We keep public beaches clean, and hand raking no longer keeps up with small litter on soft sand. We need a tracked beach cleaning robot, driven by radio, that picks litter out of the surface and carries it off.

1. Quantity: 12 machines a year.
2. Ground: dry, loose sand. Mean ground pressure with a full load at most 15 kPa.
3. Speed: at least 2.5 km/h. Slopes up to 10 degrees with a full load.
4. Cleaning: a strip at least 0.85 m wide in one pass, taking the top 20 mm of sand.
5. Sorting: keep litter of 15 mm and larger; return dry sand to the beach.
6. Load: 30 kg of litter and damp sand, in at least 20 litres, emptied by hand.
7. Running time: 2 hours on a charge. The supply is 48 V, to suit our charging station.
8. Transport: it must stand on our trailer bed, 2.1 m long and 1.2 m wide. Empty mass: 150 kg.
9. Between work sites, the pick-up gear must lift at least 50 mm clear of level ground.
10. When parked with the power off, the pick-up edge must be held clear of the ground.
11. Safety: a stop button on the machine, and a stop when the radio signal is lost. It must hold still on the slope when stopped.
12. Environment: salt spray, strong sun, blown sand and hosing down. No wading.
13. The maker is a sheet-metal and machining workshop. It can't make dedicated moulds or press tools, and two fitters assemble each machine with hand tools.

## Design

**What the beach asks for**

1. **Loads.** The groups add up to 173 kg: hull 32, gearmotors 12, batteries 19, track units 51, lift 15, sifter 27, deck and drive 14.5, tray 2.5. With 30 kg of litter the weight is 203 × 9.81 = 1,990 N. The hard cases are a full tray on a 10 degree climb, sand riding on the sieve, and a track pulling at peak torque.

**Where the sifter goes**

2. **It trails the tractor.** The order is tractor, blade, sieve, tray. Pushed ahead, the blade would lie some 0.76 m in front of the tractor, because sieve and tray must follow it. One degree of pitch about the lower front idler, 0.19 m further back, would then move the edge 17 mm, against a 20 mm cut. Trailing, the edge is 192 mm behind the sprocket axle and moves 3 mm. A front blade feeding a tray behind the hull also loses: climbing the 417 mm lid at the deck's slope takes a deck over 1.1 m long.
3. **The price is a heavy tail.** Both batteries therefore sit in the bow, at x 668. At x 300 they would move the laden centre of mass back by 19 × 368 / 203 = 34 mm, and only about 55 mm is there.

**Sorting in moving sand**

4. **A swinging deck, not a mesh conveyor.** A conveyor's lower roller would put its bearings beside the blade, in the sand stream. With the blade in the sand, the deck's pins are still about 80 and 176 mm above the ground. Welded mesh with 10 mm openings covers an aluminium deck that rises 19.5 degrees to the rear.
5. **The stroke.** Hangers 215 mm long lean 43 degrees from plumb, so the deck moves up and back. At 467 rpm and 15 mm of crank throw, acceleration square to the mesh is about 2 g, which lifts litter off it.
6. **The crank drive.** The 6.6 kg deck needs about 440 N at the rod; I allow 700 N with sand. The reversing torque is 700 × 0.015 / 2 = 5.3 N m, against the geared motor's 12 N m peak. If 15 kg of sand rides along fully, the rod sees up to 440 × 21.6 / 6.6 = 1,440 N and the crank 10.8 N m, or 7.6 N m rms, above the 5 N m rating; motor, rod and joints are still to be worked out for that. Counterweights cancel about half the deck's unbalance.
7. **Joints that shake.** The rear hangers are 8 mm stainless steel and the front ones 5 mm, as the rear pair takes most of the throw. The aluminium cross bar bolts to the deck through 6 mm flanges, which keeps welds out of its flexing sides.
8. **The blade** is 940 × 135 × 4 mm wear steel, wider than the tracks ahead of it. A rubber flap closes the gap to the mesh.

**Setting the cut**

9. **Separate lift and tilt.** Lift alone would drop the tray faster than the blade. With lift at -4 degrees and tilt at +6.5, the edge is 22 mm deep and the tray rails stay about 31 mm up, level with the chain cases. A full tray's trim takes 16 mm of that, until 1.3 degrees more tilt gives it back.
10. **Force.** Sifter, tray and litter load the lift by (44 × 0.82 + 30 × 1.21) × 9.81 = 710 N m, plus the arms' own weight. A 6,000 N actuator on a 167 mm lever gives 1,000 N m. Tilt needs about 2,100 N from the same type. Their screws lock themselves. S355 arms turn in polymer bushes.

**Pulling through sand**

11. **Raised motors and chains.** The sprocket axle is at x 0, z 86; the hull starts at x 108 and its floor is at z 100. A direct motor would hang outside the hull. An 08B chain with two 20-tooth sprockets raises the shaft to z 190, inside it.
12. **Pull.** Each 500 W motor with a 25:1 gearbox gives 36 N m, 70 at peak. At 69 mm pitch radius, both tracks pull 1,040 N, or 2,030 at peak. The slope takes 345 N, and soft sand perhaps 400 N. The chain sees 70 / 0.0406 = 1,720 N. The key in its hub sees 5,830 / (22 × 3) = 88 MPa. Each drive shaft runs in two sealed 6205 bearings.
13. **Sprung bogies.** Rigid rollers would ride on single humps. Each spring gives 31 N/mm × 10 mm = 310 N, or 217 N at its bogie. At 340 N, a full tray would trim the nose up until the front bogies all but lift; slightly above that, the empty machine's front idlers would lift too.
14. **Track tension.** A 26 × 30 mm slide carries the front idlers. An M12 screw sets it and two M10 screws lock it. There is no recoil spring.

**Power, cables and parking**

15. **Energy.** Two 25.6 V, 50 Ah packs in series feed an estimated 22 A: 50 × 0.9 / 22 = 2 hours. A bulkhead with grommets separates them from the drained rear bay.
16. **Stopping.** The stop button cuts the contactor coil, the brake supply and the actuators' supply. The receiver has a fail-safe output. Spring-applied brakes hold the tracks.
17. **Cables.** One sieve cable leaves through a rear gland and crosses the hitch in a slack loop to a sealed plug.
18. **Parking.** Two hand-set legs drop 177 mm, which puts their feet 7 mm below the blade edge.

**Making twelve a year**

- Hull, carrier and sifter frame: laser-cut and folded steel sheet and sawn tube, welded and powder-coated. Flat panels and straight bends need no special tools.
- Lid, hood, tray, deck and chain cases: aluminium sheet, which saves mass.
- Suspension plates: laser-cut stainless steel. Shafts: turned stainless steel.
- Wheels and bogie bushes: turned acetal, so no mould is needed.
- Housings, motor spacers and track sprockets: aluminium bar or plate, machined and anodised.
- Bought: tracks, chains, couplings, gearmotors, actuators, packs, drivers, mesh, bearings and seals.

**Assembly and service**

1. Weld and coat the frames.
2. Fit gearmotors, their coupling halves and guards to the hull.
3. Build each track unit on the bench; fit the outer idler wheels after the track.
4. Hang the lift frame, then screw on the track units from inside the hull.
5. Pin the carrier and actuators; fit packs, electronics and cables, then the lid.
6. Build the sifter, rest it on the carrier's pegs, shim and bolt it.
7. Plug in the sieve cable and fit the hood.

For service, the lid comes off with two knobs and two screws. The tray slides out sideways after two wing screws. The chain has 5 mm of take-up.

**Check against the brief**

- Ground pressure: not yet shown. The mean comes to 14.8 kPa against 15, on estimated mass and spring force. The bogies stand at x 256 and 476, with 15.2 N/mm at each. A full tray trims the nose up by (217 × 732 - 995 × 55) / (15.2 × 292,000) = 0.0235, or 1.3 degrees, and lifts the front idlers. The front bogies droop 476 × 0.0235 = 11 mm, of the 13 mm they have, so each track still bears on about 526 mm: 1,990 / (2 × 0.526 × 0.128) = 14.8 kPa. Most of it lies at the rear. Another 3 kg, or a tenth more spring force, would use up the margin, so both must be measured, and the sifter lightened or the preload cut to suit.
- Speed: met, 432 mm a turn at 120 rpm = 3.1 km/h. Pull with the blade cutting: to be tested.
- Slope: about 14 degrees before rearing with a full tray and a clear deck; a 14 litre tray would allow 15, and 15 × 55 / 60 = 14. **Missed** with 15 kg of sand on the deck too, at about 4 degrees: the centre of mass moves to (203 × 55 - 15 × 496) / 218 = 17 mm, and 15 × 17 / 60 = 4. Clear the deck before climbing, at a standstill and with the blade down. The sifter must also be lightened until 10 degrees holds with that sand aboard; how much, and whether it can spare that, is to be worked out.
- Strip and depth: met. The blade cuts 940 mm wide and 22 mm deep; its rear edge, 880 mm wide, feeds the deck.
- Sorting: mesh size met; performance to be tested. Round litter may roll back, as the deck has no cleats.
- Load: met, 30 kg and 20 litres. The deck fills the tray over its low front edge, so only the room level with that counts: 251 × 81.5 × 987 mm inside = 20.2 litres. A tray of 215 × 68 mm would hold only 14. The larger one moves the laden centre of mass back by (30 × 19.5 + 0.45 × 910 + 1.4 × 39) / 203 = 5 mm; getting the room from length alone, at 310 mm, would cost about 11 mm. Emptying by hand takes two people, as the full tray weighs 32 kg.
- Running time: to be tested; the estimate has almost no reserve. Supply: met, 48 V.
- Trailer: met, about 1,875 × 1,035 mm over screws and stop button.
- Mass: **missed**, 173 kg against 150. Saving 23 kg means redesigning hull, track units and sifter together, as a lighter tractor alone would rear sooner; can the buyer accept 173 kg, give or take the changes listed here?
- Pick-up clearance: met, about 60 mm laden. The chain cases stay 31 mm above the ground, which limits ruts.
- Parking: met on firm ground with the sifter level, 7 mm. On loose sand to be tested, as the 48 mm feet may sink; the self-locking lift can stay raised there.
- Stop functions and holding on the slope: to be tested. The brakes' torque must first be specified: at least 345 × 0.069 / 2 = 12 N m at each sprocket.
- Salt and sand: to be tested; chipped coating on mild steel needs touching up. Hosing down needs a test too, at the lid's seal and the bow fittings. How hot the closed battery room gets in strong sun must be calculated.
- Workshop: met on tooling, with no moulds or press tools. Assembly by two fitters with hand tools: to be tested, as the bearings and clinch nuts must be pressed in on the bench first. Twelve a year leaves a month for each; the first machine's hours must show whether that is enough.
- Vibration: to be tested. The machine's own frequencies, estimated at 3 to 8 Hz, overlap the crank's range, so the spring rates or the sifter's mounting must change until they lie clear of its working speed; by how much is open. The rear hangers have no margin at top speed with 15 kg of sand. Don't shake a loaded deck with the blade raised: the lift and tilt actuators report their positions, and the controller keeps the crank off while the blade is up or a signal is missing. The rear hangers must be made stronger, sized for fatigue under that load. Thicker plates alone won't do, as the 1.2 mm tube welded between them shares their bending; both are to be worked out.

I haven't yet drawn the stronger hangers and the lighter sifter into the model that follows. Hangers, slope, ground pressure, crank drive and resonance hold up its release; the mass waits for the buyer's answer.

design.py (build123d, millimetres) builds the pieces and their assembly, and ends with product, the parts list, where each made piece names the folder of its shop programs. Part 1 of 5:

FILE: design.py
"""Tracked beach cleaning robot: a radio-controlled tractor that carries a swinging sieve and a litter tray.

x forward, y left, z up; the origin lies on the ground under the rear sprocket axle.
"""

import math

from build123d import *


SIDES = {"right": -1, "left": 1}
EDGE = 0.5  # lead-in chamfer on turned pieces
SEAM = 0.6  # root gap of a welded sheet corner
TIGHT, TIGHT_IN_PLASTIC = 0.02, 0.09  # press fits: a bearing's seat (N7), and acetal on steel
PLAY = 0.3  # a laser-cut hole over what passes through it
PITCH = {3: 0.5, 4: 0.7, 5: 0.8, 6: 1, 8: 1.25, 10: 1.5, 12: 1.75, 16: 2}  # ISO 261 coarse
CLEAR = {3: 3.2, 4: 4.5, 5: 5.5, 6: 6.6, 8: 9, 10: 11, 12: 12.3}  # clearance holes
B6001, B6004, B6201, B6205 = (12, 28, 8), (20, 42, 12), (12, 32, 10), (25, 52, 15)  # ISO 15: bore, outside, width
RACE = {B6001: 17.1, B6004: 27, B6201: 18.4, B6205: 33.6}  # over the inner ring
SPANNER, BOLT_HEAD = {4: 7, 5: 8, 6: 10, 8: 13, 10: 16, 12: 18, 16: 24}, {8: 5.3, 10: 6.4}
CLINCH = {3: (4.2, 6.3, 1.5), 4: (5.4, 7.9, 2), 5: (6.4, 8.7, 2)}  # self-clinching nuts: hole, body, height
LOOSE = {5: 7, 6: 8, 8: 11}  # holes that take up the scatter between a weldment and a folded cover
SHOULDER = {10: (8, 13, 2.8, 16, 7), 12: (10, 16, 3, 18, 8), 16: (12, 18, 4, 24, 10)}  # ISO 7379: thread, its length, neck, head, head's height


def polar(radius, degrees, centre=(0, 0)):
    return centre[0] + radius * math.cos(math.radians(degrees)), centre[1] + radius * math.sin(math.radians(degrees))


def minus(a, b):
    return a[0] - b[0], a[1] - b[1]


# Track unit. Places are (x, z); widths are measured outward from the middle of the track.
TRACK_Y, TRACK_W, TRACK_LINKS = 365, 128, 40
BELT, TREAD = 10, 12
TRACK_WINDOW = (24, 22)
GUIDE_LUG = (22, 35, 14)  # from, to, height
SPROCKET_D, SPROCKET_W, SPROCKET_TEETH, TOOTH_H = 128, 20, 8, 11
SPROCKET_HOLE, SPROCKET_PCD = 24, 84
SHAFT_COLLAR, COLLAR_SCREW_AT = (54, 15), (-21, 5, 7.5)  # keeps the sprocket on its seat
TOP_D, UPPER_D, LOWER_D, ROAD_D = 100, 138, 128, 75
AXLE_Z = TREAD + BELT + SPROCKET_D / 2
SPROCKET_AT, TOP_AT, UPPER_AT, LOWER_AT = (0, AXLE_Z), (330, 287), (800, 207), (714, AXLE_Z)
PLATE_T, PLATE_IN = 4, 61
PLATE_OUT = PLATE_IN + PLATE_T
PLATE_END_R, TOP_NOTCH_R, FRONT_NOTCH_R = 50, 56, 83
PLATE_LOWER_EDGE = ((170, 116), (335, 108), (352, 85), (381, 85), (398, 108), (555, 106), (585, 70), (680, 70))
PLATE_UPPER_EDGE = ((760, 233), (403, 291), (383, 262), (290, 262), (280, 276), (180, 240))
CHEVRONS = ((360, 3.5), (376, 5.5), (394, 8))  # x, width
CHEVRON_Z, CHEVRON_H = 213, 28
FISHBONE_AT, FISHBONE_L, FISHBONE_SLOT = (590, 210), 72, 3.2
FISHBONE_RIBS = ((0, 16), (27, 13), (47, 11), (63, 8))  # along, length
SPACER_D = 16
SPACERS = ((238, 193), (234, 155), (325, 176), (323, 145), (477, 190))
STANDOFF_D, STANDOFF_SPIGOT = 30, (13, 1.5)  # the spigots locate the track unit on the hull, where they are bedded in flange sealant
STANDOFFS = ((160, 131), (250, 235), (282, 140), (520, 140), (640, 215))

# Chain drive: ISO 606 08B-1
CHAIN_PITCH, CHAIN_LINKS, CHAIN_TEETH, CHAIN_ROLLER = 12.7, 50, 20, 8.51
CHAIN_R = CHAIN_PITCH / 2 / math.sin(math.pi / CHAIN_TEETH)
CHAIN_SPAN = (CHAIN_LINKS - CHAIN_TEETH) / 2 * CHAIN_PITCH
CHAIN_ANGLE = 33
DRIVE_AT = polar(CHAIN_SPAN, CHAIN_ANGLE, SPROCKET_AT)
CHAIN_MID, CHAIN_TOOTH_W = 81.4, 7.2
TAKE_UP = 5  # the sprocket shaft slides back in slots, for 1.6% of chain wear
CAP_FROM = CHAIN_MID + CHAIN_TOOTH_W / 2
CAP_D, CAP_H = 33, 9.5
END_WASHER, SLOT_WASHER, V_RING_BORE = (8.4, 30, 3), (6.4, 18, 1.6), 32
CASE_R, CASE_DEEP, CASE_T, BAND_T, CASE_HOLE = 55, 25, 3, 2, 35
BACK_T, CASE_GASKET_W, CASE_GASKET_T, CASE_GASKET_FREE, PLUG_HOLE = 1.5, 6, 1, 1.5, 30  # the band squeezes the foam by a third
CASE_FROM, BAND_W = PLATE_OUT + BACK_T, CASE_DEEP - CASE_GASKET_T
WEB, WEB_AT, WEB_SCREWS = (60, 16), (118, -4.5), (-2, 22)  # along and across the chain, from the sprocket axle
JACK_Y, JACK_L, GUIDE_HOLE = 44, 55, 15
CASE_SCREWS = ((72, 57), (55, 30), (88, 30))  # from the sprocket axle
HOUSING_D, HOUSING_L, HOUSING_PCD, HOUSING_SPIGOT, HOUSING_THROAT = 80, 24, 68, 47, 43
SEAT_END = PLATE_IN - 1  # the bearings' outer faces
SEAT_START = SEAT_END - B6205[2]
SHAFT_D, SHAFT_END_D, SHAFT_TIP, SPROCKET_BORE, SPROCKET_SHOULDER = 30, 24, 84.5, 32, 38
SEAL_W = 7  # DIN 3760 AS 30 x 52 x 7
CRANK_KEY = (5, 5, 25, 3)  # DIN 6885 A: width, height, length, depth in the shaft
KEY, COUPLING_KEY, SPROCKET_KEY, MOTOR_KEY = (8, 7, 22, 4), (8, 7, 25, 4), (10, 8, 18, 5), (6, 6, 25, 3.5)  # DIN 6885 B: these bear over their whole length
CHAIN_KEY_AT, COUPLING_KEY_AT, SPROCKET_KEY_AT, JACKSHAFT_TAIL = 73.5, -80, 0, -92.5
COUPLING_D, COUPLING_HUB, SPIDER_T, SPIDER_CORE, JAWS, JAW_ANGLE = 54, 25.5, 12.5, 34, 3, 36  # jaw coupling, size L095
GUARD_D, GUARD_BORE, GUARD_SPIGOT = 86, 79.5, 10

# Idlers and suspension
HUB_D, HUB_HALF = 50, 36
WHEEL_FROM, WHEEL_WEB, WHEEL_TO, WHEEL_RIM = 38, 50, 66, 6
WHEEL_PLAY = 0.2  # the outer wheels slide off their axles for a change of track
DISC_T, DISC_RIM, SPOKES, SPOKE_W, IDLER_THREAD = 2, 4.5, 5, 4, 20
IDLER_BORE = (16, 112)  # lightens the axle, from the end that faces the hull
PIVOT_AT = (366, 144)
PIVOT_D, PIVOT_HALF, COLLAR_D, COLLAR_END_D = 20, 48, 28, 34
PIVOT_BORE = 16  # lightens the shaft; the collars shut its ends
SPINE_T, SPINE_HOLES = 4, ((30, (366, 214)), (26, (400, 240)), (26, (285, 238)), (26, (328, 222)))
ARM_T, ARM_BUMP, ARM_DROOP = 4, 10, 7
ARM_NEAR, ARM_FAR = 25, 29.3  # inner faces of an arm's two plates; the other arm nests the other way round
ARM_END = (110, -64)
ARM_STOP_R, ARM_STOP_D, ARM_STOP_L = 30, 10, 120
# Stiff springs with a short preload: the bogies carry most of the machine at ride height, and more preload would lift its nose
SPRING_X, SPRING_FOOT, SPRING_L, SPRING_FREE, SPRING_D, SPRING_WIRE, SPRING_COILS = 77, -20, 85, 95, 32, 5, 9
TONGUE = (SPRING_D - 2 * SPRING_WIRE - 2, 12)  # goes into each end of the spring
BOGIE_IN, BOGIE_HALF, BOGIE_RANGE, BOGIE_STOP_R, BOGIE_STOP_D = 20, 50, 10, 20, 10
BOGIE_DROP = PIVOT_AT[1] + ARM_END[1] - (TREAD + BELT + ROAD_D / 2)
BOGIE_PIN_D, BOGIE_BUSH_D, ROAD_W = 12, 18, 36
ROCKER_AT, ROCKER_IN, ROCKER_RANGE, ROCKER_STOP_R, ROCKER_STOP_D = (742, 150), 16, 8, 26, 6
BLOCK_AT, BLOCK_W, BLOCK_SCREW_R, LOCK_SCREW = (586, ROCKER_AT[1]), 40, 15, (10, 50)
BLOCK_H, ROD, ROD_PLAY, ROCKER_BUSH = 50, (26, 30), 0.2, (12.04, 14, 12)  # the rod is so high and so wide
ROD_TAIL, ROD_LUG, ROD_NOSE, ROD_BAR_H = -200, (-122, -92), 16, 50  # from the rocker's pivot
TENSION_SCREW, TENSION_SCREW_UP = (12, 60), 23  # a long key reaches it from the front, through a window of the track

# Hull and lid
HULL_T, HULL_HALF, HULL_REAR, HULL_FRONT, HULL_FLOOR = 2, 256, 108, 885, 100
HULL_IN, FLOOR_TOP = HULL_HALF - HULL_T, HULL_FLOOR + HULL_T
STERN_CUT, BOW_CUT, STERN_TOP = 35, (40, 90), 368
HULL_BOTTOM = ((HULL_REAR, HULL_FLOOR + STERN_CUT), (HULL_REAR + STERN_CUT, HULL_FLOOR), (HULL_FRONT - BOW_CUT[0], HULL_FLOOR), (HULL_FRONT, HULL_FLOOR + BOW_CUT[1]))
GEARBOX_FACE, GEARBOX_PILOT, GEARBOX_PCD = 90, 80, 100
MOTOR_SPACER_T, MOTOR_SHAFT = 22, (20, 28)
MOTOR_SPACER_CHAMFER = 10  # the lift arm passes over the spacer's corner with the blade right down
MOTOR_Y = HULL_IN - MOTOR_SPACER_T
MOTOR_LEADS, MOTOR_GLAND_R = (-140, -203), 55  # from the flange: motor, brake
BUMPER, BUMPER_Z = (15, 8), 293
LID_T, RIM_DEPTH = 1.5, 7
LID_CROWN = ((96, 375), (173, 417), (640, 408), (906, 375))
LID_HALF = (268, 278, 288, 275)  # at the crown's four stations; the skirts hang inboard of the tracks
LID_WIDEST_X = 330
LID_HEM = (347, 368, 362, 338, 301)  # z of the skirt's lower edge at tail, ridge, widest point, brow and nose
LID_KNEE = (800, 305)
LID_NOTCH = (195, 40)  # x, half width
LID_SCREW_AT, KNOB_AT, PULL_X = (529, 364), (815, 138), 803
PULL, PULL_CUT, PULL_SCREW_Y = (76, 124), (56, 92), 54
GASKET_T, GASKET_FREE, BONDED_SEAL = 1.2, 1.5, (10.5, 22, 2)  # flat gaskets are squeezed by a fifth
KNOB_BOSS_D, KNOB_BOSS_H, BRACKET_T = 22, 12, 5
BOW_Z, BUTTON_Y = 230, -220
BOW_FITTINGS = {"Button well": (BUTTON_Y, 50), "Isolator": (0, 22), "Charging socket": (90, 20), "Aerial": (160, 10)}  # y, diameter
WELL_DEEP = 12  # the stop button's whole head stands proud of the bow
GLAND_AT, GLAND_D = (-75, 285), 20  # y, z
ARM_SLOT_Z, LINK_SLOT_Z, DRAIN_D, DRAINS = 218, 288, 12, ((165, 0), (350, -200), (350, 200))  # the bay behind the bulkhead is wet
BUNG_AT = (470, -120)  # a plugged drain in the dry room
BULKHEAD_X, BULKHEAD_T, SEAL_DEPTH, SEAL_SQUEEZE = 437, 1.2, 13, 1
LIFT_ROD_Z = 133
GROMMETS = {"Motor grommet": (10, 16, ((-180, 340), (-75, 340), (180, 340))), "Lead grommet": (5, 12, ((-60, 389), (60, 389), (75, 340))),  # bore, hole, places (y, z)
            "Rod grommet": (25, 40, ((0, LIFT_ROD_Z),))}
FRAME_X, FRAME_TOP, FRAME_W, FRAME_T = 266, 232, 26, 4  # stiffens the hull between the rear standoffs
RIBS_X, RIB_W, RIB_FOOT, RIB_T = (536, 656), 22, 42, 3  # beside the front standoffs

# Batteries and electrics
BATTERY, BATTERY_AT = (290, 150, 200), (668, 128)  # in the bow, where they balance the sifter
CRADLE_T, CRADLE_WINDOW, STRAP_W, STRAP_FOOT, STRAP_INBOARD = 2, (250, 110), 30, 24, 23
PAD_T, PAD_FREE, PAD_W = 4, 6, 12  # the strap squeezes the foam by a third
STUD_X, STUD_FLANGE = BATTERY[0] / 2 + 15, 13
SHELF_X, SHELF_L, SHELF_HALF, SHELF_T, LEDGE_Z, LEDGE = 615, 330, 250, 3, 318, (25, 2)
SHELF_Z = LEDGE_Z + SHELF_T
SHELF_SCREW = (SHELF_L / 2 - 15, HULL_IN - 14)
POST_AT, POST_H, FUSE_H, LUG_L = (128, 58), 6, 14, 35  # a pack's terminals, from its middle: they and the fuse lie open, ahead of the plate
DRIVER, MODULE_FLANGE = (130, 76, 38), (10, 2)
MOTOR_PLUG, PLUG_IN, PLUG_OUT, PLUG_Z = (40, 14), 8, 14, 19
MODULES = {"right driver": ((560, -180), DRIVER), "left driver": ((560, 180), DRIVER), "sieve driver": ((560, -75), DRIVER),  # centre, size
           "bridge": ((560, 75), (100, 66, 30)), "converter": ((735, 40), (74, 66, 32)), "fuse block": ((735, -65), (60, 76, 30)),
           "contactor": ((735, -170), (50, 50, 45))}
BOARD_AT, BOARD, BOARD_SCREWS, BOARD_LIFT = (725, 165), (100, 110, 1.6), (90, 100), 10
BOARD_PLUGS = {"24 V": (-28, -47), "coil": (-9, -47), "stop": (10, -47), "pack": (29, -47), "right brake": (-28, 47), "left brake": (-9, 47), "receiver": (20, 47),
               "right driver": (-43, -30), "left driver": (-43, -11), "sieve driver": (-43, 8), "bridge": (-43, 29)}
RECEIVER_AT, RECEIVER = (651, 232), (45, 25, 14)

# Lift and hitch
LIFT_AT, LIFT_RANGE, TILT_RANGE = (400, 300), (-7, 6), (-8, 8)
LIFT_TUBE, LIFT_TUBE_HALF, PLUG_L, PLUG_RIM, BRACE_AT = (50, 4), 251.5, 24, 3, (25, 250)
LIFT_ARM_IN, LIFT_ARM_T, LIFT_HUB_R = 236, 8, 33
LIFT_ARM_KNEES = ((120, 276), (96, 312), (200, 328))
LIFT_ARM_HOLES = ((22, (250, 300)), (26, (290, 300)), (26, (332, 300)))
LIFT_PIN_D, LIFT_PIN_FLANGE, BOSS_D, BOSS_L, BOSS_SCREW_R = 20, 50, 64, 12, 18
FORK_IN, FORK_T, EYE_PIN = 15, 5, 10
KEEL_IN, KEEL_T, KEEL_BOSS_D = 32, 3, 24
LEVER_AT, KEEL_AT, LINK_AT = (395, LIFT_ROD_Z), (697, LIFT_ROD_Z), (355, 315)  # actuator eyes
ACTUATOR_SHUT, ACTUATOR_STROKE, ACTUATOR_OFFSET, ACTUATOR_MOTOR_END = 270, 100, 46, 155
HITCH_AT, EAR_AT, HITCH_PIN = (-50, 213), (60, 378), 16
CARRIER_T, CARRIER_HALF, CARRIER_END_T = 2.5, 228.5, 6
CARRIER_BACK, CARRIER_FRONT, CARRIER_LOW, CARRIER_TOP = -47, 34, 236, 412
NECK_REAR_R, NECK_FRONT_R = 25, 20  # the neck of each end plate carries the top link's pull
STAY_W, STAY_KNEE, STAY_TOE = 40, (62, 325), (82, 328)
HITCH_BOLTS = ((-78, 276), (-78, 350))
CARRIER_HOLE, EAR_HOLE, EAR_HOLES = (18, -4), 11, ((32, 343), (32, 368), (32, 393))
EAR_WINDOW, EAR_WINDOW_R = ((-30, 297), (15, 332), (15, 394), (-30, 394)), 8  # lightens the ear, under the carrier's top
HITCH_GAP, PEG, PEG_AT = 2, (8, 16), (-72, 258)  # shims fill the gap; the sifter rests on the pegs while it is bolted
HITCH_IN = CARRIER_HALF + CARRIER_END_T + HITCH_GAP

# Sifter. Places are (x, z) from the middle of the hood's rear top edge.
SIFTER_AT = (-680, 385)
SKIN = 1.5
HOOD_L, HOOD_SIDE_L, HOOD_DEEP = 566, 537, 218
HOOD_CUT, HOOD_CORNER_R, HOOD_REAR_SKIRT, HOOD_FRONT_SKIRT, HOOD_FRONT_HALF = (78, 70), 35, 92, 52, 468
BOX_BASE, BOX_TOP, BOX_H = (382, 564, 113), (387, 558, 85), 78  # rear x, front x, half width
BOX_WINDOW, BOX_WELL = (120, 52), (140, 200)
TUBE, FRAME_IN = 25, 471
TUBE_WALL, SLEEVE_WALL, CRANK_WALL, HITCH_WALL = 1.2, 2, 2.5, 3
RIVET_HOLE, RIVET_HEAD = 7, 1  # the hood lies on the heads of M5 rivet nuts
HOOD_GAP = SKIN + RIVET_HEAD
HOOD_HALF = FRAME_IN + TUBE + HOOD_GAP
FRAME_Y, TOP_Z, RAIL_Z = FRAME_IN + TUBE / 2, -HOOD_GAP - TUBE / 2, -157
REAR_X, MID_X, FRONT_X = 15.5, 367.5, 550.5  # posts and cross tubes
RAIL_L = FRONT_X - REAR_X - TUBE
REAR_POST, SLEEVE = (-350, -4), (-185, 7)  # foot and top
DIAGONAL_X, DIAGONAL_ANGLE = 134, 32
DIAGONAL_L = (MID_X - TUBE / 2 - DIAGONAL_X) / math.sin(math.radians(DIAGONAL_ANGLE))
TOP_SCREWS_X, SIDE_SCREWS_X, DIAGONAL_SCREWS, FRONT_SCREW_Y = (117, 434), (152, 408), (178, 360), 242
HANDLE_AT, HANDLE_FOOT, HANDLE_SPAN, HANDLE_SCREWS = (296, 441), (250, 25, 3), 140, 200
HANDLE_H, HANDLE_BAR, HANDLE_POST = 47, (14, 1.5), (20, 5)
LEG, LEG_FOOT_Z, LEG_TOP, LEG_PIN_Z, FOOT = (20, 1.5), -212, 270, 180, (48, 6)
LEG_PIN, LEG_SCREW_Z, LEG_CAP_T = (4, 50), -14, 2
SLEEVE_NOTCH = 6  # a vee that turns the lowered leg by its cross pin until its hole faces the wing screw
LEG_DROP = LEG_PIN_Z - LEG_PIN[0] / 2 - SLEEVE[1] + SLEEVE_NOTCH
TRAY_REAR, TRAY_FRONT, TRAY_HALF, TRAY_FLOOR, TRAY_REAR_TOP, TRAY_FRONT_TOP = -252, 2, 495, -335, -162, -252  # 20 litres, level with the front edge
TRAY_HOLE, TRAY_HOLE_PITCH, TRAY_HOLES = 6, 22, (10, 43)
TRAY_TUBE, TRAY_POST_TOP, TRAY_SCREW_Z = (25, 15, 1.5), -145, -187
RUNNER = (20, 1.5)
DECK_AT, DECK_SLOPE, DECK_L, DECK_HALF, DECK_T, DECK_SIDE = (368, -352), 19.5, 390, 448, 3, 85
DECK_LIP, DECK_LIP_ANGLE, DECK_NOSE = 32, 35, 16
DECK_WINDOWS, DECK_BORDER, DECK_RIB = 5, 45, 20
DECK_BEAM, DECK_BEAMS_X, DECK_BEAM_HALF, DECK_BEAM_MITRE = (25, 25, 2), (-48, -342), 420, 60
MESH, MESH_WIRE, MESH_PITCH = (372, 876), 2, 12  # 10 mm openings
STRIP, STRIP_X, STRIP_SCREWS = (24, 880, 3), (-21, -369), (-402, -138, 138, 402)
DECK_PINS = ((313, -288), (33, -204))
DECK_BOSS_FLANGE = (24, 2.5)
DECK_BOSS, DECK_BOSS_THREAD, DECK_BOSS_SEAT = (16, 17), 12.5, 6
HANGER_L, HANGER_ANGLE, HANGER_W, HANGER_T, HANGER_IN = 215, 47, 26, 5, 452
REAR_HANGER_T, REAR_HANGER_SINK = 8, (18, 2)
SWING_AT = tuple(polar(HANGER_L, HANGER_ANGLE, pin) for pin in DECK_PINS)
SWING_D, SWING_HALF, SWING_PIN, BRACE_T = 16, 464.5, 10, 5
SWING_STUB_L, SWING_TUBE, SWING_TUBE_DROP = 16, (20, 1.2), 32
CHEEK_T, CHEEK_BOLTS = 4, ((414, -237), (448, -237))
BRACE_TAB = ((452, -228), (503, -245), (494, -270), (443, -253))
BRACE_HOLES = ((40, (434, -195)), (28, (430, -140)), (32, (448, -92)), (22, (453, -54)))
BLADE_AT, BLADE_ANGLE, BLADE, BLADE_BEVEL = (488, -382), 28, (940, 135, 4), 25
BLADE_NOTCH, BLADE_BOLT_Y, BLADE_BOLTS, BEAM = 33, 80, (-420, -210, 0, 210, 420), (30, 3)
BLADE_SINK = 11.2  # ISO 10642 M5
FLAP_T, FLAP_HALF, FLAP_LAP, FLAP_ANGLE, FLAP_TAIL, FLAP_PRESS = 3, 443, 24, 35, 20, 0.3
FLAP_STRIP_T, FLAP_STRIP_LIP, FLAP_SCREWS = 2, 16, range(-420, 421, 140)
CRANK_AT, THROW, CONROD_L = (455, -55), 15, 215  # at 450 rpm the deck throws its load off with twice its weight, up and back
CRANK_PIN_AT = (CRANK_AT[0], CRANK_AT[1] - THROW)
LUG_AT = (CRANK_PIN_AT[0] - CONROD_L, CRANK_PIN_AT[1])
CROSS_BAR_AT, CROSS_BAR = (LUG_AT[0], -114), (50, 30, 2.5)
BAR_FLANGE_T, BAR_FLANGE_R, BAR_SCREW_OFF, BAR_WASHER = 6, 10, 12, (6.4, 12, 1.6)  # a screw stands beside each face of the cross bar
BAR_SCREWS = [polar(CROSS_BAR[k % 2] / 2 + BAR_SCREW_OFF, 90 * k, CROSS_BAR_AT) for k in range(4)]
CROSS_BAR_HALF = DECK_HALF - DECK_T - BAR_FLANGE_T
DECK_EAR_TOP = 38  # above the middle of the cross bar
LUG_LEG, LUG_GAP, LUG_CAP, LUG_PIN = 12, 1, (20, 8), (6, 12)
LUG_SCREW_X = (CROSS_BAR[0] + PLAY + LUG_LEG) / 2
CRANK_PLATE_T, CRANK_PILOT, CRANK_HOUSING_L, CRANK_HEAD_D, CRANK_FACE, CRANK_TAIL = 6, 60, 50, 50, 84, 68
CRANK_FLANGE, CRANK_PCD = (84, 7), 72
CRANK_TONGUE = 6  # the plate's tip stands out under and behind the crank tubes, for their welds
WORM_SHAFT_D, WORM_W, WORM_OFFSET, CRANK_KEY_AT = 14, 72, 30, 38
CONROD_T, CONROD_LIP, SHIM_T, LUG_T, LUG_R, WEIGHT_T = 12, 1.5, 2, 16, 15, 12
# The weights' 68 kg mm are half the deck's unbalance; they point down and forward when the deck is up and back
WEIGHT_R, WEIGHT_IN, WEIGHT_ARC, WEIGHT_PHASE, WEIGHT_AT = 75, 32, 140, 125, 66
WEIGHT_SCREWS = [polar(55, e * 35) for e in (-1, 1)]
CRANK_SPACER = (20.1, 24.8)
SOCKET_AT = (515, -128)


# ---------------------------------------------------------------- sketches and features that many pieces share

def string_round(*circles):
    """The arcs and lines that a string takes round circles (x, y, r), which are given anticlockwise."""
    pairs = list(zip(circles, circles[1:] + circles[:1]))
    ways = [math.degrees(math.atan2(b[1] - a[1], b[0] - a[0]) - math.acos((a[2] - b[2]) / math.dist(a[:2], b[:2]))) for a, b in pairs]
    edges = []
    for k, (a, b) in enumerate(pairs):
        turn = (ways[k] - ways[k - 1]) % 360
        edges.append(Edge.make_three_point_arc(*(polar(a[2], ways[k - 1] + f * turn, a) for f in (0, 0.5, 1))))
        edges.append(Edge.make_line(polar(a[2], ways[k], a), polar(b[2], ways[k], b)))
    return edges


def around(*circles):
    return Face(Wire(string_round(*circles)))


def outline(*corners, radius=0):
    """A polygon with rounded corners; a third number gives a corner a radius of its own."""
    face = Face(Wire.make_polygon([c[:2] for c in corners]))
    for corner in corners:
        if r := corner[2] if len(corner) > 2 else radius:
            face = face.fillet_2d(r, [face.vertices().sort_by_distance(corner[:2])[0]])
    return face if face.normal_at().Z > 0 else -face


def half_section(outside, inside=()):
    """Half of a turned piece, from steps (diameter, from, to) outside and inside. Every outer corner has a lead-in."""
    bore = inside or [(0, outside[0][1], outside[-1][2])]
    ring = [(d / 2, z) for d, *ends in outside for z in ends] + [(d / 2, z) for d, *ends in reversed(bore) for z in reversed(ends)]
    ring, corners = [Vector(r, z) for r, z in ring], []
    for before, corner, after in zip(ring[-1:] + ring, ring, ring[1:] + ring[:1]):
        come, go = corner - before, after - corner
        if corner.X and come.cross(go).Z > 0 and min(come.length, go.length) > 2 * EDGE:
            corners += [corner - come.normalized() * EDGE, corner + go.normalized() * EDGE]
        else:
            corners.append(corner)
    return Face(Wire.make_polygon([(c.X, 0, c.Y) for c in corners]))


def holes(d, *centres):
    """Round holes in the sketch at hand."""
    for x, y in centres:
        add(Face(Wire.make_circle(d / 2, Plane((x, y, 0)))), mode=Mode.SUBTRACT)


def stop_slot(radius, middle, swing, pin):
    """A curved slot whose ends meet a pin after `swing` degrees each way."""
    half = swing - math.degrees(PLAY / 2 / radius)
    path = Edge.make_three_point_arc(*(polar(radius, middle + a) for a in (-half, 0, half)))
    return Face(path.offset_2d((pin + PLAY) / 2))


def drilled(d, depth, at, into):
    add(Solid.make_cylinder(d / 2, depth, Plane(at, z_dir=into)), mode=Mode.SUBTRACT)


def tapped(d, depth, at, into):
    """A blind thread, with its core hole three pitches deeper."""
    drilled(d, depth, at, into)
    drilled(round(d - PITCH[d] + 0.01, 1), depth + 3 * PITCH[d], at, into)


def keyseat(key, shaft_d, z):
    """The closed seat of a parallel key on the +x side of a shaft."""
    width, _, length, depth = key
    seat = around((-(length - width) / 2, 0, width / 2), ((length - width) / 2, 0, width / 2))
    extrude(Plane((shaft_d / 2 - depth, 0, z), x_dir=(0, 0, 1), z_dir=(1, 0, 0)) * seat, 2 * depth, mode=Mode.SUBTRACT)


def long_seat(key):
    """The seat that a square-ended key needs: its round ends lie beyond the key."""
    width, height, length, depth = key
    return width, height, length + width, depth


def take_up_slots(d, *centres):
    """Slots in the sketch at hand, in which the sprocket shaft's housings slide away from the jackshaft."""
    for at in centres:
        add(around((*at, d / 2), (*polar(TAKE_UP, CHAIN_ANGLE + 180, at), d / 2)), mode=Mode.SUBTRACT)


def sector(inside, outside, angle):
    """Part of a ring, between two radii, about +x."""
    arcs = [Edge.make_three_point_arc(*(polar(r, e * angle / 2) for e in (-1, 0, 1))) for r in (inside, outside)]
    face = Face(Wire([*arcs, *(Edge.make_line(arcs[0] @ u, arcs[1] @ u) for u in (0, 1))]))
    return face if face.normal_at().Z > 0 else -face


def keyway_top(key, bore):
    return bore / 2 + key[1] - key[3] + 0.3


def keyed_bore(key, bore):
    """A bore with its keyway toward +x, in the sketch at hand."""
    holes(bore, (0, 0))
    top, half = keyway_top(key, bore), key[0] / 2
    add(outline((0, -half), (top, -half), (top, half), (0, half)), mode=Mode.SUBTRACT)


def box_section(w, h, wall):
    face = lambda t, r: outline((t - w / 2, t - h / 2), (w / 2 - t, t - h / 2), (w / 2 - t, h / 2 - t), (t - w / 2, h / 2 - t), radius=r)
    return Face(face(0, wall).outer_wire(), [face(wall, 0).outer_wire()])


def angle_section(leg, wall):
    return outline((0, 0), (leg, 0), (leg, wall), (wall, wall), (wall, leg), (0, leg))


def folded(t, *panels):
    """Sheet metal of thickness t, with inside radius t, behind flat outer faces.

    A panel is its corners (x, y, z), with a fourth number where a corner is rounded; the first panel runs anticlockwise from outside.
    Each panel is bent from the first earlier one with which it shares an edge. Other edges that meet are welded seams."""
    loops = [[Vector(corner[:3]) for corner in panel] for panel in panels]
    rounded = [(Vector(corner[:3]), corner[3]) for panel in panels for corner in panel if len(corner) > 3]
    sides = lambda k: list(zip(loops[k], loops[k][1:] + loops[k][:1]))
    bends = []
    for child in range(1, len(loops)):
        parent, a, b = next((k, a, b) for k in range(child) for a, b in sides(k) if (a, b) in sides(child) or (b, a) in sides(child))
        if (a, b) in sides(child):
            loops[child].reverse()
        bends.append((parent, child, sides(parent).index((a, b)), sides(child).index((b, a))))
    normals = [sum((a.cross(b) for a, b in sides(k)), Vector()).normalized() for k in range(len(loops))]
    inward = lambda k, i: normals[k].cross(sides(k)[i][1] - sides(k)[i][0]).normalized()
    bent = {(k, i): other for parent, child, p, c in bends for k, i, other in ((parent, p, child), (child, c, parent))}

    def setback(k, i):
        a, b = sides(k)[i]
        half_tan = lambda other: math.tan(math.radians(normals[k].get_angle(normals[other])) / 2)
        if (k, i) in bent:
            return (2 * t if normals[bent[k, i]].dot(inward(k, i)) < 0 else t) * half_tan(bent[k, i])
        for other in range(len(loops)):
            for c, d in sides(other) if other != k else ():
                if (a == d or b == c) and (b - a).normalized().dot((c - d).normalized()) > 0.9999:
                    return t * half_tan(other) + SEAM / 2
        return 0

    trimmed, solids = [], []
    for k, loop in enumerate(loops):
        corners = []
        for i, corner in enumerate(loop):
            h = (i - 1) % len(loop)
            m, n, u, v = inward(k, h), inward(k, i), setback(k, h), setback(k, i)
            corners.append(corner + (m * (u - m.dot(n) * v) + n * (v - m.dot(n) * u)) / (1 - m.dot(n) ** 2))
        trimmed.append(corners)
        face = Face(Wire.make_polygon(corners))
        for corner, r in rounded:
            if corner in loop:
                face = face.fillet_2d(r, [face.vertices().sort_by_distance(corner)[0]])
        solids.append(Solid.extrude(face, normals[k] * -t))
    for parent, child, p, c in bends:
        a, b = trimmed[parent][p], trimmed[parent][(p + 1) % len(loops[parent])]
        way, normal = (b - a).normalized(), normals[parent]
        relief = [t / 2 * ((parent, (p + step) % len(loops[parent])) in bent) for step in (-1, 1)]
        start = max(relief[0], (trimmed[child][(c + 1) % len(loops[child])] - a).dot(way))
        end = min((b - a).length - relief[1], (trimmed[child][c] - a).dot(way))
        a, b = a + way * start, a + way * end
        centre = a + normal * (-2 * t if normals[child].dot(inward(parent, p)) < 0 else t)
        section = Face(Wire.make_polygon([a, b, b - normal * t, a - normal * t]))
        solids.append(Solid.revolve(section, normal.get_angle(normals[child]), Axis(centre, normal.cross(normals[child]))))
    return solids[0].fuse(*solids[1:], tol=1e-4).clean()


def strip_panels(profile, half):
    """The panels of a strip that follows a profile (x, z); outside lies to the left of the way."""
    return [[(x0, -half, z0), (x1, -half, z1), (x1, half, z1), (x0, half, z0)] for (x0, z0), (x1, z1) in zip(profile, profile[1:])]


def mirrored(panel):
    return [(x, -y, *rest) for x, y, *rest in panel]


def under_lid(x, depth=0):
    """The height at x of a line `depth` below the lid's crown."""
    facets = zip(LID_CROWN, LID_CROWN[1:])
    return min(z0 + (z1 - z0) * (x - x0) / (x1 - x0) - depth * math.hypot(1, (z1 - z0) / (x1 - x0)) for (x0, z0), (x1, z1) in facets)


def rim(depth, front=HULL_FRONT):
    return [(x, under_lid(x, depth)) for x in (front, LID_CROWN[2][0], LID_CROWN[1][0] + depth / 4, HULL_REAR)]


def on_nose(x, y):
    """A place on the lid's front facet, with z square to it."""
    (x0, z0), (x1, z1) = LID_CROWN[2:]
    return Location(Plane((x, y, under_lid(x)), x_dir=(x1 - x0, 0, z1 - z0), z_dir=(z0 - z1, 0, x1 - x0)))


def on_deck(point):
    """A place (x, z) of the sifter in the deck's own axes."""
    v = Vector(minus(point, DECK_AT)).rotate(Axis.Z, DECK_SLOPE)
    return v.X, v.Y


def on_chain(along, beside):
    """A place (x, z) from the sprocket axle, given along and beside the chain's line of centres."""
    return polar(beside, CHAIN_ANGLE + 90, polar(along, CHAIN_ANGLE))


def bolt_circle(pcd, count, start=0, centre=(0, 0)):
    return [polar(pcd / 2, start + k * 360 / count, centre) for k in range(count)]


SLOT_SCREWS, HOUSING_SCREWS = (bolt_circle(HOUSING_PCD, 3, 180, centre) for centre in (SPROCKET_AT, DRIVE_AT))
WEB_SCREWS_AT = [(SPROCKET_AT[0] + x, SPROCKET_AT[1] + z) for x, z in (on_chain(WEB_AT[0] + s, WEB_AT[1]) for s in WEB_SCREWS)]
BLOCK_SCREWS = bolt_circle(2 * BLOCK_SCREW_R, 4, 0, BLOCK_AT)
CASE_SCREWS_AT = [(SPROCKET_AT[0] + x, SPROCKET_AT[1] + z) for x, z in CASE_SCREWS]
TRACK_WHEELS = ((*SPROCKET_AT, SPROCKET_D / 2), (*LOWER_AT, LOWER_D / 2), (*UPPER_AT, UPPER_D / 2), (*TOP_AT, TOP_D / 2))
HOOD_TOP_SCREWS = [(x, s * y) for s in SIDES.values() for x, y in [
    *((x, FRAME_Y) for x in TOP_SCREWS_X), *(polar(d, DIAGONAL_ANGLE - 90, (DIAGONAL_X, FRAME_IN)) for d in DIAGONAL_SCREWS), (FRONT_X, FRONT_SCREW_Y)]]
HANDLE_SCREWS_AT = [(HANDLE_AT[0] + e * HANDLE_SCREWS / 2, s * HANDLE_AT[1]) for s in SIDES.values() for e in (-1, 1)]
SHELF_SCREWS_AT = [(SHELF_X + e * SHELF_SCREW[0], s * SHELF_SCREW[1]) for s in SIDES.values() for e in (-1, 1)]
MODULE_SCREWS_AT = [(x, y + e * (size[1] + MODULE_FLANGE[0]) / 2) for (x, y), size in MODULES.values() for e in (-1, 1)]
BOARD_SCREWS_AT = [(BOARD_AT[0] + e * BOARD_SCREWS[0] / 2, BOARD_AT[1] + s * BOARD_SCREWS[1] / 2) for e in (-1, 1) for s in (-1, 1)]
STUDS_AT = [(BATTERY_AT[0] + e * STUD_X, s * (BATTERY_AT[1] - STRAP_INBOARD)) for s in SIDES.values() for e in (-1, 1)]
TRAY_HOLES_AT = [((TRAY_REAR + TRAY_FRONT) / 2 + (i - (TRAY_HOLES[0] - 1) / 2) * TRAY_HOLE_PITCH, (j - (TRAY_HOLES[1] - 1) / 2 + i % 2 / 2 - 0.25) * TRAY_HOLE_PITCH)
                 for i in range(TRAY_HOLES[0]) for j in range(TRAY_HOLES[1])]
STRIP_SCREWS_AT = [(x, y) for x in STRIP_X for y in STRIP_SCREWS]
FLAP_SCREWS_AT = [(FLAP_LAP / 2 - BLADE[1], y) for y in FLAP_SCREWS]
X, Y, Z, BACK, RIGHT, DOWN = (1, 0, 0), (0, 1, 0), (0, 0, 1), (-1, 0, 0), (0, -1, 0), (0, 0, -1)
ON_FLOOR = (Align.CENTER, Align.CENTER, Align.MIN)


# ---------------------------------------------------------------- track unit

def track_plate_sketch():
    """What the side plate and the inner plate have in common."""
    with BuildSketch() as plate:
        add(outline(polar(PLATE_END_R, CHAIN_ANGLE - 90, SPROCKET_AT), *PLATE_LOWER_EDGE, *PLATE_UPPER_EDGE, polar(PLATE_END_R, CHAIN_ANGLE + 90, SPROCKET_AT)))
        with Locations(SPROCKET_AT):
            Circle(PLATE_END_R)
        holes(2 * TOP_NOTCH_R, TOP_AT)
        holes(2 * FRONT_NOTCH_R, UPPER_AT, LOWER_AT)
        holes(HOUSING_SPIGOT + 0.1, DRIVE_AT)
        take_up_slots(HOUSING_SPIGOT + PLAY, SPROCKET_AT)
        take_up_slots(CLEAR[6], *SLOT_SCREWS)
        holes(CLEAR[6], *HOUSING_SCREWS)
        holes(CLEAR[8], *SPACERS, *WEB_SCREWS_AT)
        holes(COLLAR_END_D, PIVOT_AT)
        holes(LOCK_SCREW[0] + PLAY, BLOCK_AT)
        holes(CLEAR[5], *BLOCK_SCREWS)
    return plate.sketch


def make_side_plate():
    with BuildPart() as plate:
        with BuildSketch():
            add(track_plate_sketch())
            holes(CLINCH[5][0], *CASE_SCREWS_AT)
            for x, w in CHEVRONS:
                low, high, point = CHEVRON_Z - CHEVRON_H / 2, CHEVRON_Z + CHEVRON_H / 2, CHEVRON_H / 4
                Polygon((x - point, low), (x - point + w, low), (x + w, CHEVRON_Z), (x - point + w, high), (x - point, high), (x, CHEVRON_Z), align=None, mode=Mode.SUBTRACT)
            with Locations(Location(FISHBONE_AT, -4)):
                SlotCenterPoint((FISHBONE_L / 2, 0), (0, 0), FISHBONE_SLOT, mode=Mode.SUBTRACT)
                for along, length in FISHBONE_RIBS:
                    for angle in (-120, 120):
                        SlotCenterPoint(polar(length / 2, angle, (along, 0)), (along, 0), FISHBONE_SLOT, mode=Mode.SUBTRACT)
        extrude(amount=PLATE_T / 2, both=True)
    return plate.part


def make_inner_plate():
    with BuildPart() as plate:
        with BuildSketch():
            add(track_plate_sketch())
            with Locations(Location(DRIVE_AT, CHAIN_ANGLE + 90)):  # shuts the end of the coupling guard
                add(sector(HOUSING_PCD / 2 - 4, GUARD_D / 2, 90))
            holes(STANDOFF_SPIGOT[0] + 0.1, *STANDOFFS)
        extrude(amount=PLATE_T / 2, both=True)
    return plate.part


def make_standoff():
    length, (d, spigot) = TRACK_Y - PLATE_OUT - HULL_HALF, STANDOFF_SPIGOT
    with BuildPart() as standoff:
        revolve(half_section([(d, -spigot, 0), (STANDOFF_D, 0, length), (d, length, length + spigot)], [(10, -spigot, length + spigot)]), Axis.Z)
    return standoff.part


def make_tail_web():  # boxes the two plates between the shafts, and takes the chain's jack screws
    with BuildPart() as web:
        Box(*WEB, 2 * PLATE_IN)
        for e, into in ((1, DOWN), (-1, Z)):
            tapped(8, 15, (-WEB[0] / 2, 0, e * JACK_Y), X)
            for x in WEB_SCREWS:
                tapped(8, 18, (x, 0, e * PLATE_IN), into)
    return web.part


def make_spacer():
    with BuildPart() as spacer:
        revolve(half_section([(SPACER_D, -PLATE_IN, PLATE_IN)]), Axis.Z)
        tapped(8, 15, (0, 0, PLATE_IN), DOWN)
        tapped(8, 15, (0, 0, -PLATE_IN), Z)
    return spacer.part


def make_spine():  # carries the top roller and the upper ends of the springs
    px, pz = PIVOT_AT
    seat, low = pz + SPRING_FOOT + SPRING_L, SPACERS[1][1] - 14
    with BuildPart() as spine:
        with BuildSketch():
            add(around((*SPACERS[1], 14), (*SPACERS[3], 14), (*SPACERS[4], 14), (SPACERS[4][0], seat + 4, 14), (*TOP_AT, HUB_D / 2 + 8), (SPACERS[0][0], seat, 14)))
            for x in (px - SPRING_X, px + SPRING_X):
                w, tongue = SPRING_D / 2 + 4, TONGUE[0] / 2
                add(outline((x - w, low - 20), (x + w, low - 20), (x + w, seat), (x + tongue, seat), (x + tongue - 2, seat - TONGUE[1]),
                            (x - tongue + 2, seat - TONGUE[1]), (x - tongue, seat), (x - w, seat)), mode=Mode.SUBTRACT)
            holes(COLLAR_D + 6, PIVOT_AT)
            holes(SPACER_D + PLAY, *SPACERS)
            holes(HUB_D + PLAY, TOP_AT)
            holes(ARM_STOP_D, (px, pz + ARM_STOP_R))
            for d, at in SPINE_HOLES:
                holes(d, at)
        extrude(amount=SPINE_T / 2, both=True)
    return spine.part


def make_idler_hub():  # two 6004 bearings
    seat, bore = HUB_HALF - B6004[2], B6004[1] - TIGHT
    with BuildPart() as hub:
        revolve(half_section([(HUB_D, -HUB_HALF, HUB_HALF)], [(bore, -HUB_HALF, -seat), (38, -seat, seat), (bore, seat, HUB_HALF)]), Axis.Z)
    return hub.part


def make_idler_axle():
    with BuildPart() as axle:
        revolve(half_section([(25, -WHEEL_WEB - 4, -WHEEL_WEB), (B6004[0], -WHEEL_WEB, HUB_HALF), (B6004[0] - WHEEL_PLAY, HUB_HALF + EDGE, WHEEL_TO),
                              (12, WHEEL_TO, WHEEL_TO + IDLER_THREAD)]), Axis.Z)
        drilled(*IDLER_BORE, (0, 0, -WHEEL_WEB - 4), Z)
    return axle.part


def idler_wheel(d):
    """A cup whose boss bears on the bearing's inner ring. The inner one is pressed on the axle; the outer one slides on, behind a sleeve and the disc."""
    with BuildPart() as wheel:
        revolve(half_section([(26, HUB_HALF, WHEEL_FROM), (d, WHEEL_FROM, WHEEL_TO)],
                             [(B6004[0] - TIGHT_IN_PLASTIC, HUB_HALF, WHEEL_WEB), (d - 2 * WHEEL_RIM, WHEEL_WEB, WHEEL_TO)]), Axis.Z)
    return wheel.part


def make_top_wheel():
    return idler_wheel(TOP_D)


def make_upper_wheel():
    return idler_wheel(UPPER_D)


def make_lower_wheel():
    return idler_wheel(LOWER_D)


def make_wheel_sleeve():
    end = WHEEL_TO - WHEEL_PLAY
    with BuildPart() as sleeve:
        revolve(half_section([(26, WHEEL_WEB, end)], [(B6004[0], WHEEL_WEB, end)]), Axis.Z)
    return sleeve.part


def wheel_disc(d):
    """Five forked spokes."""
    r = d / 2 - 0.5
    fork = (0.6 * r, 0)
    with BuildPart() as disc:
        with BuildSketch():
            with PolarLocations(0, SPOKES):
                SlotCenterPoint((fork[0] / 2, 0), fork, SPOKE_W)
                for angle in (-19, 19):
                    end = polar(r - DISC_RIM / 2, angle)
                    SlotCenterPoint(((fork[0] + end[0]) / 2, end[1] / 2), end, SPOKE_W)
            Circle(13)
            add(Face(Wire.make_circle(r), [Wire.make_circle(r - DISC_RIM)]))
            holes(CLEAR[12], (0, 0))
        extrude(amount=DISC_T)
    return disc.part


def make_top_disc():
    return wheel_disc(TOP_D)


def make_upper_disc():
    return wheel_disc(UPPER_D)


def make_lower_disc():
    return wheel_disc(LOWER_D)


def make_rocker_plate():
    lower, upper, r = minus(LOWER_AT, ROCKER_AT), minus(UPPER_AT, ROCKER_AT), HUB_D / 2 + 8
    with BuildPart() as plate:
        with BuildSketch():
            add(around((*lower, r), (*upper, r), (-ROCKER_STOP_R + 2, 4, 16)))
            holes(HUB_D + PLAY, lower, upper)
            holes(12.2, (0, 0))
            add(stop_slot(ROCKER_STOP_R, 180, ROCKER_RANGE, ROCKER_STOP_D), mode=Mode.SUBTRACT)
        extrude(amount=ARM_T / 2, both=True)
    return plate.part


def make_tension_rod():  # a rectangular slide, which keeps the front idlers upright; its lug stands toward -x
    high, wide = ROD
    low, top, lug = high / 2, -high / 2, high / 2 - ROD_BAR_H
    with BuildPart() as rod:
        with BuildSketch(Plane.XZ):
            add(outline((low, ROD_TAIL), (low, ROD_NOSE), (top, ROD_NOSE), (top, ROD_LUG[1]), (lug, ROD_LUG[1]), (lug, ROD_LUG[0]), (top, ROD_LUG[0]), (top, ROD_TAIL)))
            holes(ROCKER_BUSH[1], (0, 0))
            holes(ROCKER_STOP_D, (0, -ROCKER_STOP_R))
        extrude(amount=wide / 2, both=True)
        drilled(TENSION_SCREW[0], ROD_LUG[1] - ROD_LUG[0], (-TENSION_SCREW_UP, 0, ROD_LUG[0]), Z)
    return rod.part


def make_tension_block():
    with BuildPart() as block:
        with Locations((0, (BLOCK_H - BLOCK_W) / 2)):
            Box(BLOCK_W, BLOCK_H, 2 * PLATE_IN)
        Box(BLOCK_W, ROD[0] + ROD_PLAY, ROD[1] + ROD_PLAY, mode=Mode.SUBTRACT)
        for z, into in ((PLATE_IN, DOWN), (-PLATE_IN, Z)):
            drilled(CLEAR[10], 22, (0, 0, z), into)
            drilled(LOCK_SCREW[0], PLATE_IN, (0, 0, z), into)
            for x, y in bolt_circle(2 * BLOCK_SCREW_R, 4):
                tapped(5, 14, (x, y, z), into)
    return block.part

def make_pivot_shaft():
    with BuildPart() as shaft:
        revolve(half_section([(PIVOT_D + TIGHT_IN_PLASTIC, -PIVOT_HALF, PIVOT_HALF)], [(PIVOT_BORE, -PIVOT_HALF, PIVOT_HALF)]), Axis.Z)
    return shaft.part


def make_pivot_collar():
    shoulder, start = ARM_FAR + ARM_T + PLAY, 20
    with BuildPart() as collar:
        revolve(half_section([(COLLAR_D, start, shoulder), (40, shoulder, PLATE_IN), (COLLAR_END_D - 0.1, PLATE_IN, PLATE_OUT)],
                             [(PIVOT_D, start, PIVOT_HALF + 1), (0, PIVOT_HALF + 1, PLATE_OUT)]), Axis.Z)
    return collar.part


def make_arm_plate():
    stop = (ARM_END[0], ARM_END[1] - BOGIE_STOP_R)
    with BuildPart() as plate:
        with BuildSketch():
            add(around((0, 0, 22), (11, ARM_STOP_R - 1, 12), (-11, ARM_STOP_R - 1, 12)))
            add(around((0, -10, 12), (ARM_END[0] - 4, ARM_END[1] - 2, 12)))
            add(around((*stop, 9), (*ARM_END, 13)))
            add(around((SPRING_X, SPRING_FOOT - 30, 10), (SPRING_X, SPRING_FOOT - 6, 10)))
            holes(COLLAR_D + PLAY, (0, 0))
            holes(CLEAR[6], ARM_END, stop)
            add(stop_slot(ARM_STOP_R, 90 + (ARM_DROOP - ARM_BUMP) / 2, (ARM_DROOP + ARM_BUMP) / 2, ARM_STOP_D), mode=Mode.SUBTRACT)
        extrude(amount=ARM_T / 2, both=True)
    return plate.part


def make_spring_seat():
    w = TONGUE[0] / 2
    with BuildPart() as seat:
        extrude(outline((-ARM_FAR, -14), (ARM_NEAR, -14), (ARM_NEAR, 0), (w, 0), (w - 2, TONGUE[1]), (2 - w, TONGUE[1]), (-w, 0), (-ARM_FAR, 0)), SPINE_T / 2, both=True)
    return seat.part


def make_spring():
    with BuildPart() as spring:
        with BuildSketch():
            Circle(SPRING_D / 2)
            holes(SPRING_D - 2 * SPRING_WIRE, (0, 0))
        extrude(amount=SPRING_L)
    return spring.part


def make_bogie_plate():
    axles = [(e * BOGIE_HALF, -BOGIE_DROP) for e in (-1, 1)]
    with BuildPart() as plate:
        with BuildSketch():
            add(around((*axles[0], 10), (*axles[1], 10), (0, 0, 15)))
            holes(CLEAR[6], *axles)
            holes(BOGIE_BUSH_D + 0.1, (0, 0))
            add(stop_slot(BOGIE_STOP_R, 270, BOGIE_RANGE, BOGIE_STOP_D), mode=Mode.SUBTRACT)
            for e in (-1, 1):
                add(around((e * 21, -15, 6), (e * 36, -17.5, 3.5)), mode=Mode.SUBTRACT)
        extrude(amount=ARM_T / 2, both=True)
    return plate.part


def make_bogie_bush():
    end = ARM_NEAR - PLAY
    with BuildPart() as bush:
        revolve(half_section([(BOGIE_BUSH_D, -end, -BOGIE_IN), (22, -BOGIE_IN, BOGIE_IN), (BOGIE_BUSH_D, BOGIE_IN, end)], [(BOGIE_PIN_D, -end, end)]), Axis.Z)
    return bush.part


def make_bogie_pin():
    with BuildPart() as pin:
        revolve(half_section([(16, -ARM_FAR, -ARM_NEAR), (BOGIE_PIN_D - 0.1, -ARM_NEAR, ARM_NEAR)]), Axis.Z)
        tapped(6, 11, (0, 0, ARM_NEAR), DOWN)
        tapped(6, 11, (0, 0, -ARM_FAR), Z)
    return pin.part


def make_bogie_stop():
    with BuildPart() as stop:
        revolve(half_section([(BOGIE_STOP_D, -ARM_FAR, ARM_NEAR)]), Axis.Z)
        tapped(6, 11, (0, 0, ARM_NEAR), DOWN)
        tapped(6, 11, (0, 0, -ARM_FAR), Z)
    return stop.part


def make_road_wheel():  # two 6001 bearings
    half, seat, bore = ROAD_W / 2, ROAD_W / 2 - B6001[2], B6001[1] - TIGHT_IN_PLASTIC
    with BuildPart() as wheel:
        revolve(half_section([(ROAD_D, -half, half)], [(bore, -half, -seat), (24, -seat, seat), (bore, seat, half)]), Axis.Z)
    return wheel.part


def make_road_axle():
    seat = ROAD_W / 2 - B6001[2]
    with BuildPart() as axle:
        revolve(half_section([(B6001[0], -BOGIE_IN, -seat), (16, -seat, seat), (B6001[0], seat, BOGIE_IN)]), Axis.Z)
        tapped(6, 11, (0, 0, BOGIE_IN), DOWN)
        tapped(6, 11, (0, 0, -BOGIE_IN), Z)
    return axle.part


def make_bearing_housing():  # a 6205 bearing and its seal
    start, end = PLATE_IN - HOUSING_L, PLATE_OUT - 0.5
    with BuildPart() as housing:
        revolve(half_section([(HOUSING_D, start, PLATE_IN), (HOUSING_SPIGOT, PLATE_IN, end)], [(B6205[1] - TIGHT, start, SEAT_END), (HOUSING_THROAT, SEAT_END, end)]), Axis.Z)
        for x, y in bolt_circle(HOUSING_PCD, 3, 180):
            tapped(6, 18, (x, y, PLATE_IN), DOWN)
    return housing.part


def make_jackshaft():
    shoulder = JACKSHAFT_TAIL + COUPLING_HUB
    with BuildPart() as shaft:
        revolve(half_section([(SHAFT_END_D, JACKSHAFT_TAIL, shoulder), (B6205[0], shoulder, -SEAT_START), (SHAFT_D, -SEAT_START, SEAT_START),
                              (B6205[0], SEAT_START, SEAT_END - EDGE), (SHAFT_END_D, SEAT_END - EDGE, SHAFT_TIP)]), Axis.Z)
        keyseat(long_seat(KEY), SHAFT_END_D, CHAIN_KEY_AT)
        keyseat(long_seat(COUPLING_KEY), SHAFT_END_D, COUPLING_KEY_AT)
        tapped(8, 19, (0, 0, SHAFT_TIP), DOWN)
    return shaft.part


def make_sprocket_shaft():
    half = SPROCKET_W / 2
    with BuildPart() as shaft:
        revolve(half_section([(B6205[0], -PLATE_IN, -SEAT_START), (SHAFT_D, -SEAT_START, -half - 6), (SPROCKET_SHOULDER, -half - 6, -half), (SPROCKET_BORE - 0.03, -half, half),
                              (SHAFT_D, half, SEAT_START), (B6205[0], SEAT_START, SEAT_END - EDGE), (SHAFT_END_D, SEAT_END - EDGE, SHAFT_TIP)]), Axis.Z)
        keyseat(long_seat(KEY), SHAFT_END_D, CHAIN_KEY_AT)
        keyseat(long_seat(SPROCKET_KEY), SPROCKET_BORE, SPROCKET_KEY_AT)
        tapped(8, 19, (0, 0, SHAFT_TIP), DOWN)
    return shaft.part


def make_track_sprocket():
    r = SPROCKET_D / 2
    with BuildPart() as sprocket:
        with BuildSketch() as wheel:
            Circle(r)
            with PolarLocations(0, SPROCKET_TEETH):
                add(outline((r - 4, -9), (r + TOOTH_H, -5, 3), (r + TOOTH_H, 5, 3), (r - 4, 9)))
            fillet([v for v in wheel.vertices() if abs(math.hypot(v.X, v.Y) - r) < 0.01 and abs(v.Y) > 0.01], 5.5)
            holes(SPROCKET_HOLE, *bolt_circle(SPROCKET_PCD, SPROCKET_TEETH, 180 / SPROCKET_TEETH))
            keyed_bore(SPROCKET_KEY, SPROCKET_BORE)
        extrude(amount=SPROCKET_W / 2, both=True)
    return sprocket.part


def make_motor_spacer():  # makes room for the coupling
    with BuildPart() as spacer:
        with BuildSketch() as square:
            Rectangle(GEARBOX_FACE, GEARBOX_FACE)
            chamfer(square.vertices(), MOTOR_SPACER_CHAMFER)
            holes(GEARBOX_PILOT, (0, 0))
            holes(CLEAR[6], *bolt_circle(GEARBOX_PCD, 4, 45))
        extrude(amount=MOTOR_SPACER_T)
    return spacer.part


def make_coupling_guard():  # its spigot centres the motor's spacer in the hull's side
    length = TRACK_Y - PLATE_OUT - HULL_HALF - 0.2
    with BuildPart() as guard:
        revolve(half_section([(GEARBOX_PILOT - 0.05, -GUARD_SPIGOT, 0), (GUARD_D, 0, length)], [(GEARBOX_PILOT - 6, -GUARD_SPIGOT, 3), (GUARD_BORE, 3, length)]), Axis.Z)
    return guard.part


def make_shaft_cap():
    with BuildPart() as cap:
        revolve(half_section([(CAP_D, 0, CAP_H)], [(CLEAR[8], 0, CAP_H - 5), (16, CAP_H - 5, CAP_H)]), Axis.Z)
    return cap.part


def make_case_face():
    drive = minus(DRIVE_AT, SPROCKET_AT)
    with BuildPart() as face:
        with BuildSketch():
            add(around((0, 0, CASE_R), (*drive, CASE_R)))
            holes(CASE_HOLE, drive)
            holes(PLUG_HOLE, (0, 0))  # plugged; the chain is oiled through it
            holes(CLEAR[5], *CASE_SCREWS)
        extrude(amount=CASE_T / 2, both=True)
    return face.part


def make_case_band():
    with BuildPart() as band:
        with BuildSketch():
            add(around((0, 0, CASE_R), (CHAIN_SPAN, 0, CASE_R)))
            add(around((0, 0, CASE_R - BAND_T), (CHAIN_SPAN, 0, CASE_R - BAND_T)), mode=Mode.SUBTRACT)
            with Locations((CHAIN_SPAN / 2, -CASE_R)):
                Rectangle(SEAM, 4 * BAND_T, mode=Mode.SUBTRACT)
        extrude(amount=BAND_W / 2, both=True)
    return band.part


def make_case_back():  # shuts the case toward the track
    with BuildPart() as back:
        with BuildSketch():
            add(around((*SPROCKET_AT, CASE_R), (*DRIVE_AT, CASE_R)))
            holes(HOUSING_THROAT, DRIVE_AT)
            take_up_slots(HOUSING_THROAT, SPROCKET_AT)
            take_up_slots(CLEAR[6], *SLOT_SCREWS)
            holes(CLEAR[6], *HOUSING_SCREWS)
            holes(CLEAR[8], *WEB_SCREWS_AT)
            holes(CLEAR[5], *CASE_SCREWS_AT)
        extrude(amount=BACK_T / 2, both=True)
    return back.part


def make_case_gasket():  # closed-cell foam
    with BuildPart() as gasket:
        with BuildSketch():
            add(around((0, 0, CASE_R), (CHAIN_SPAN, 0, CASE_R)))
            add(around((0, 0, CASE_R - CASE_GASKET_W), (CHAIN_SPAN, 0, CASE_R - CASE_GASKET_W)), mode=Mode.SUBTRACT)
        extrude(amount=CASE_GASKET_FREE / 2, both=True)
    return gasket.part


def make_chain_guide():  # bears the upper run, and carries the case
    half, rear, front = CHAIN_R - 7, 52, CHAIN_SPAN - 62
    with BuildPart() as guide:
        with BuildSketch():
            add(outline(on_chain(rear, -half), on_chain(front, -half), on_chain(front, half), on_chain(rear, half), radius=10))
            holes(CLEAR[5], *CASE_SCREWS)
            holes(GUIDE_HOLE, minus(WEB_SCREWS_AT[0], SPROCKET_AT))
        extrude(amount=CASE_DEEP / 2, both=True)
    return guide.part


# ---------------------------------------------------------------- hull and lid

def make_hull_tub():
    bow_top = under_lid(HULL_FRONT, RIM_DEPTH)
    profile = [(HULL_FRONT, bow_top), *reversed(HULL_BOTTOM), (HULL_REAR, STERN_TOP)]
    with BuildPart() as tub:
        add(folded(HULL_T, *strip_panels(profile, HULL_IN)))
        with BuildSketch(Plane.YZ.offset(HULL_REAR)):  # ways for the lift arms and the tilt actuator
            for y0, y1, z in ((-HULL_HALF, 6 - LIFT_ARM_IN, ARM_SLOT_Z), (LIFT_ARM_IN - 6, HULL_HALF, ARM_SLOT_Z), (-LID_NOTCH[1] - 5, LID_NOTCH[1] + 5, LINK_SLOT_Z)):
                add(outline((y0, z, 2), (y1, z, 2), (y1, STERN_TOP + 1), (y0, STERN_TOP + 1)))
            with Locations(GLAND_AT):
                Circle((GLAND_D + PLAY) / 2)
        extrude(amount=HULL_T, mode=Mode.SUBTRACT)
        for y, d in BOW_FITTINGS.values():
            drilled(d + PLAY, HULL_T, (HULL_FRONT, y, BOW_Z), BACK)
        for x, y in DRAINS:
            drilled(DRAIN_D, HULL_T, (x, y, HULL_FLOOR), Z)
        drilled(PLUG_HOLE, HULL_T, (*BUNG_AT, HULL_FLOOR), Z)
    return tub.part
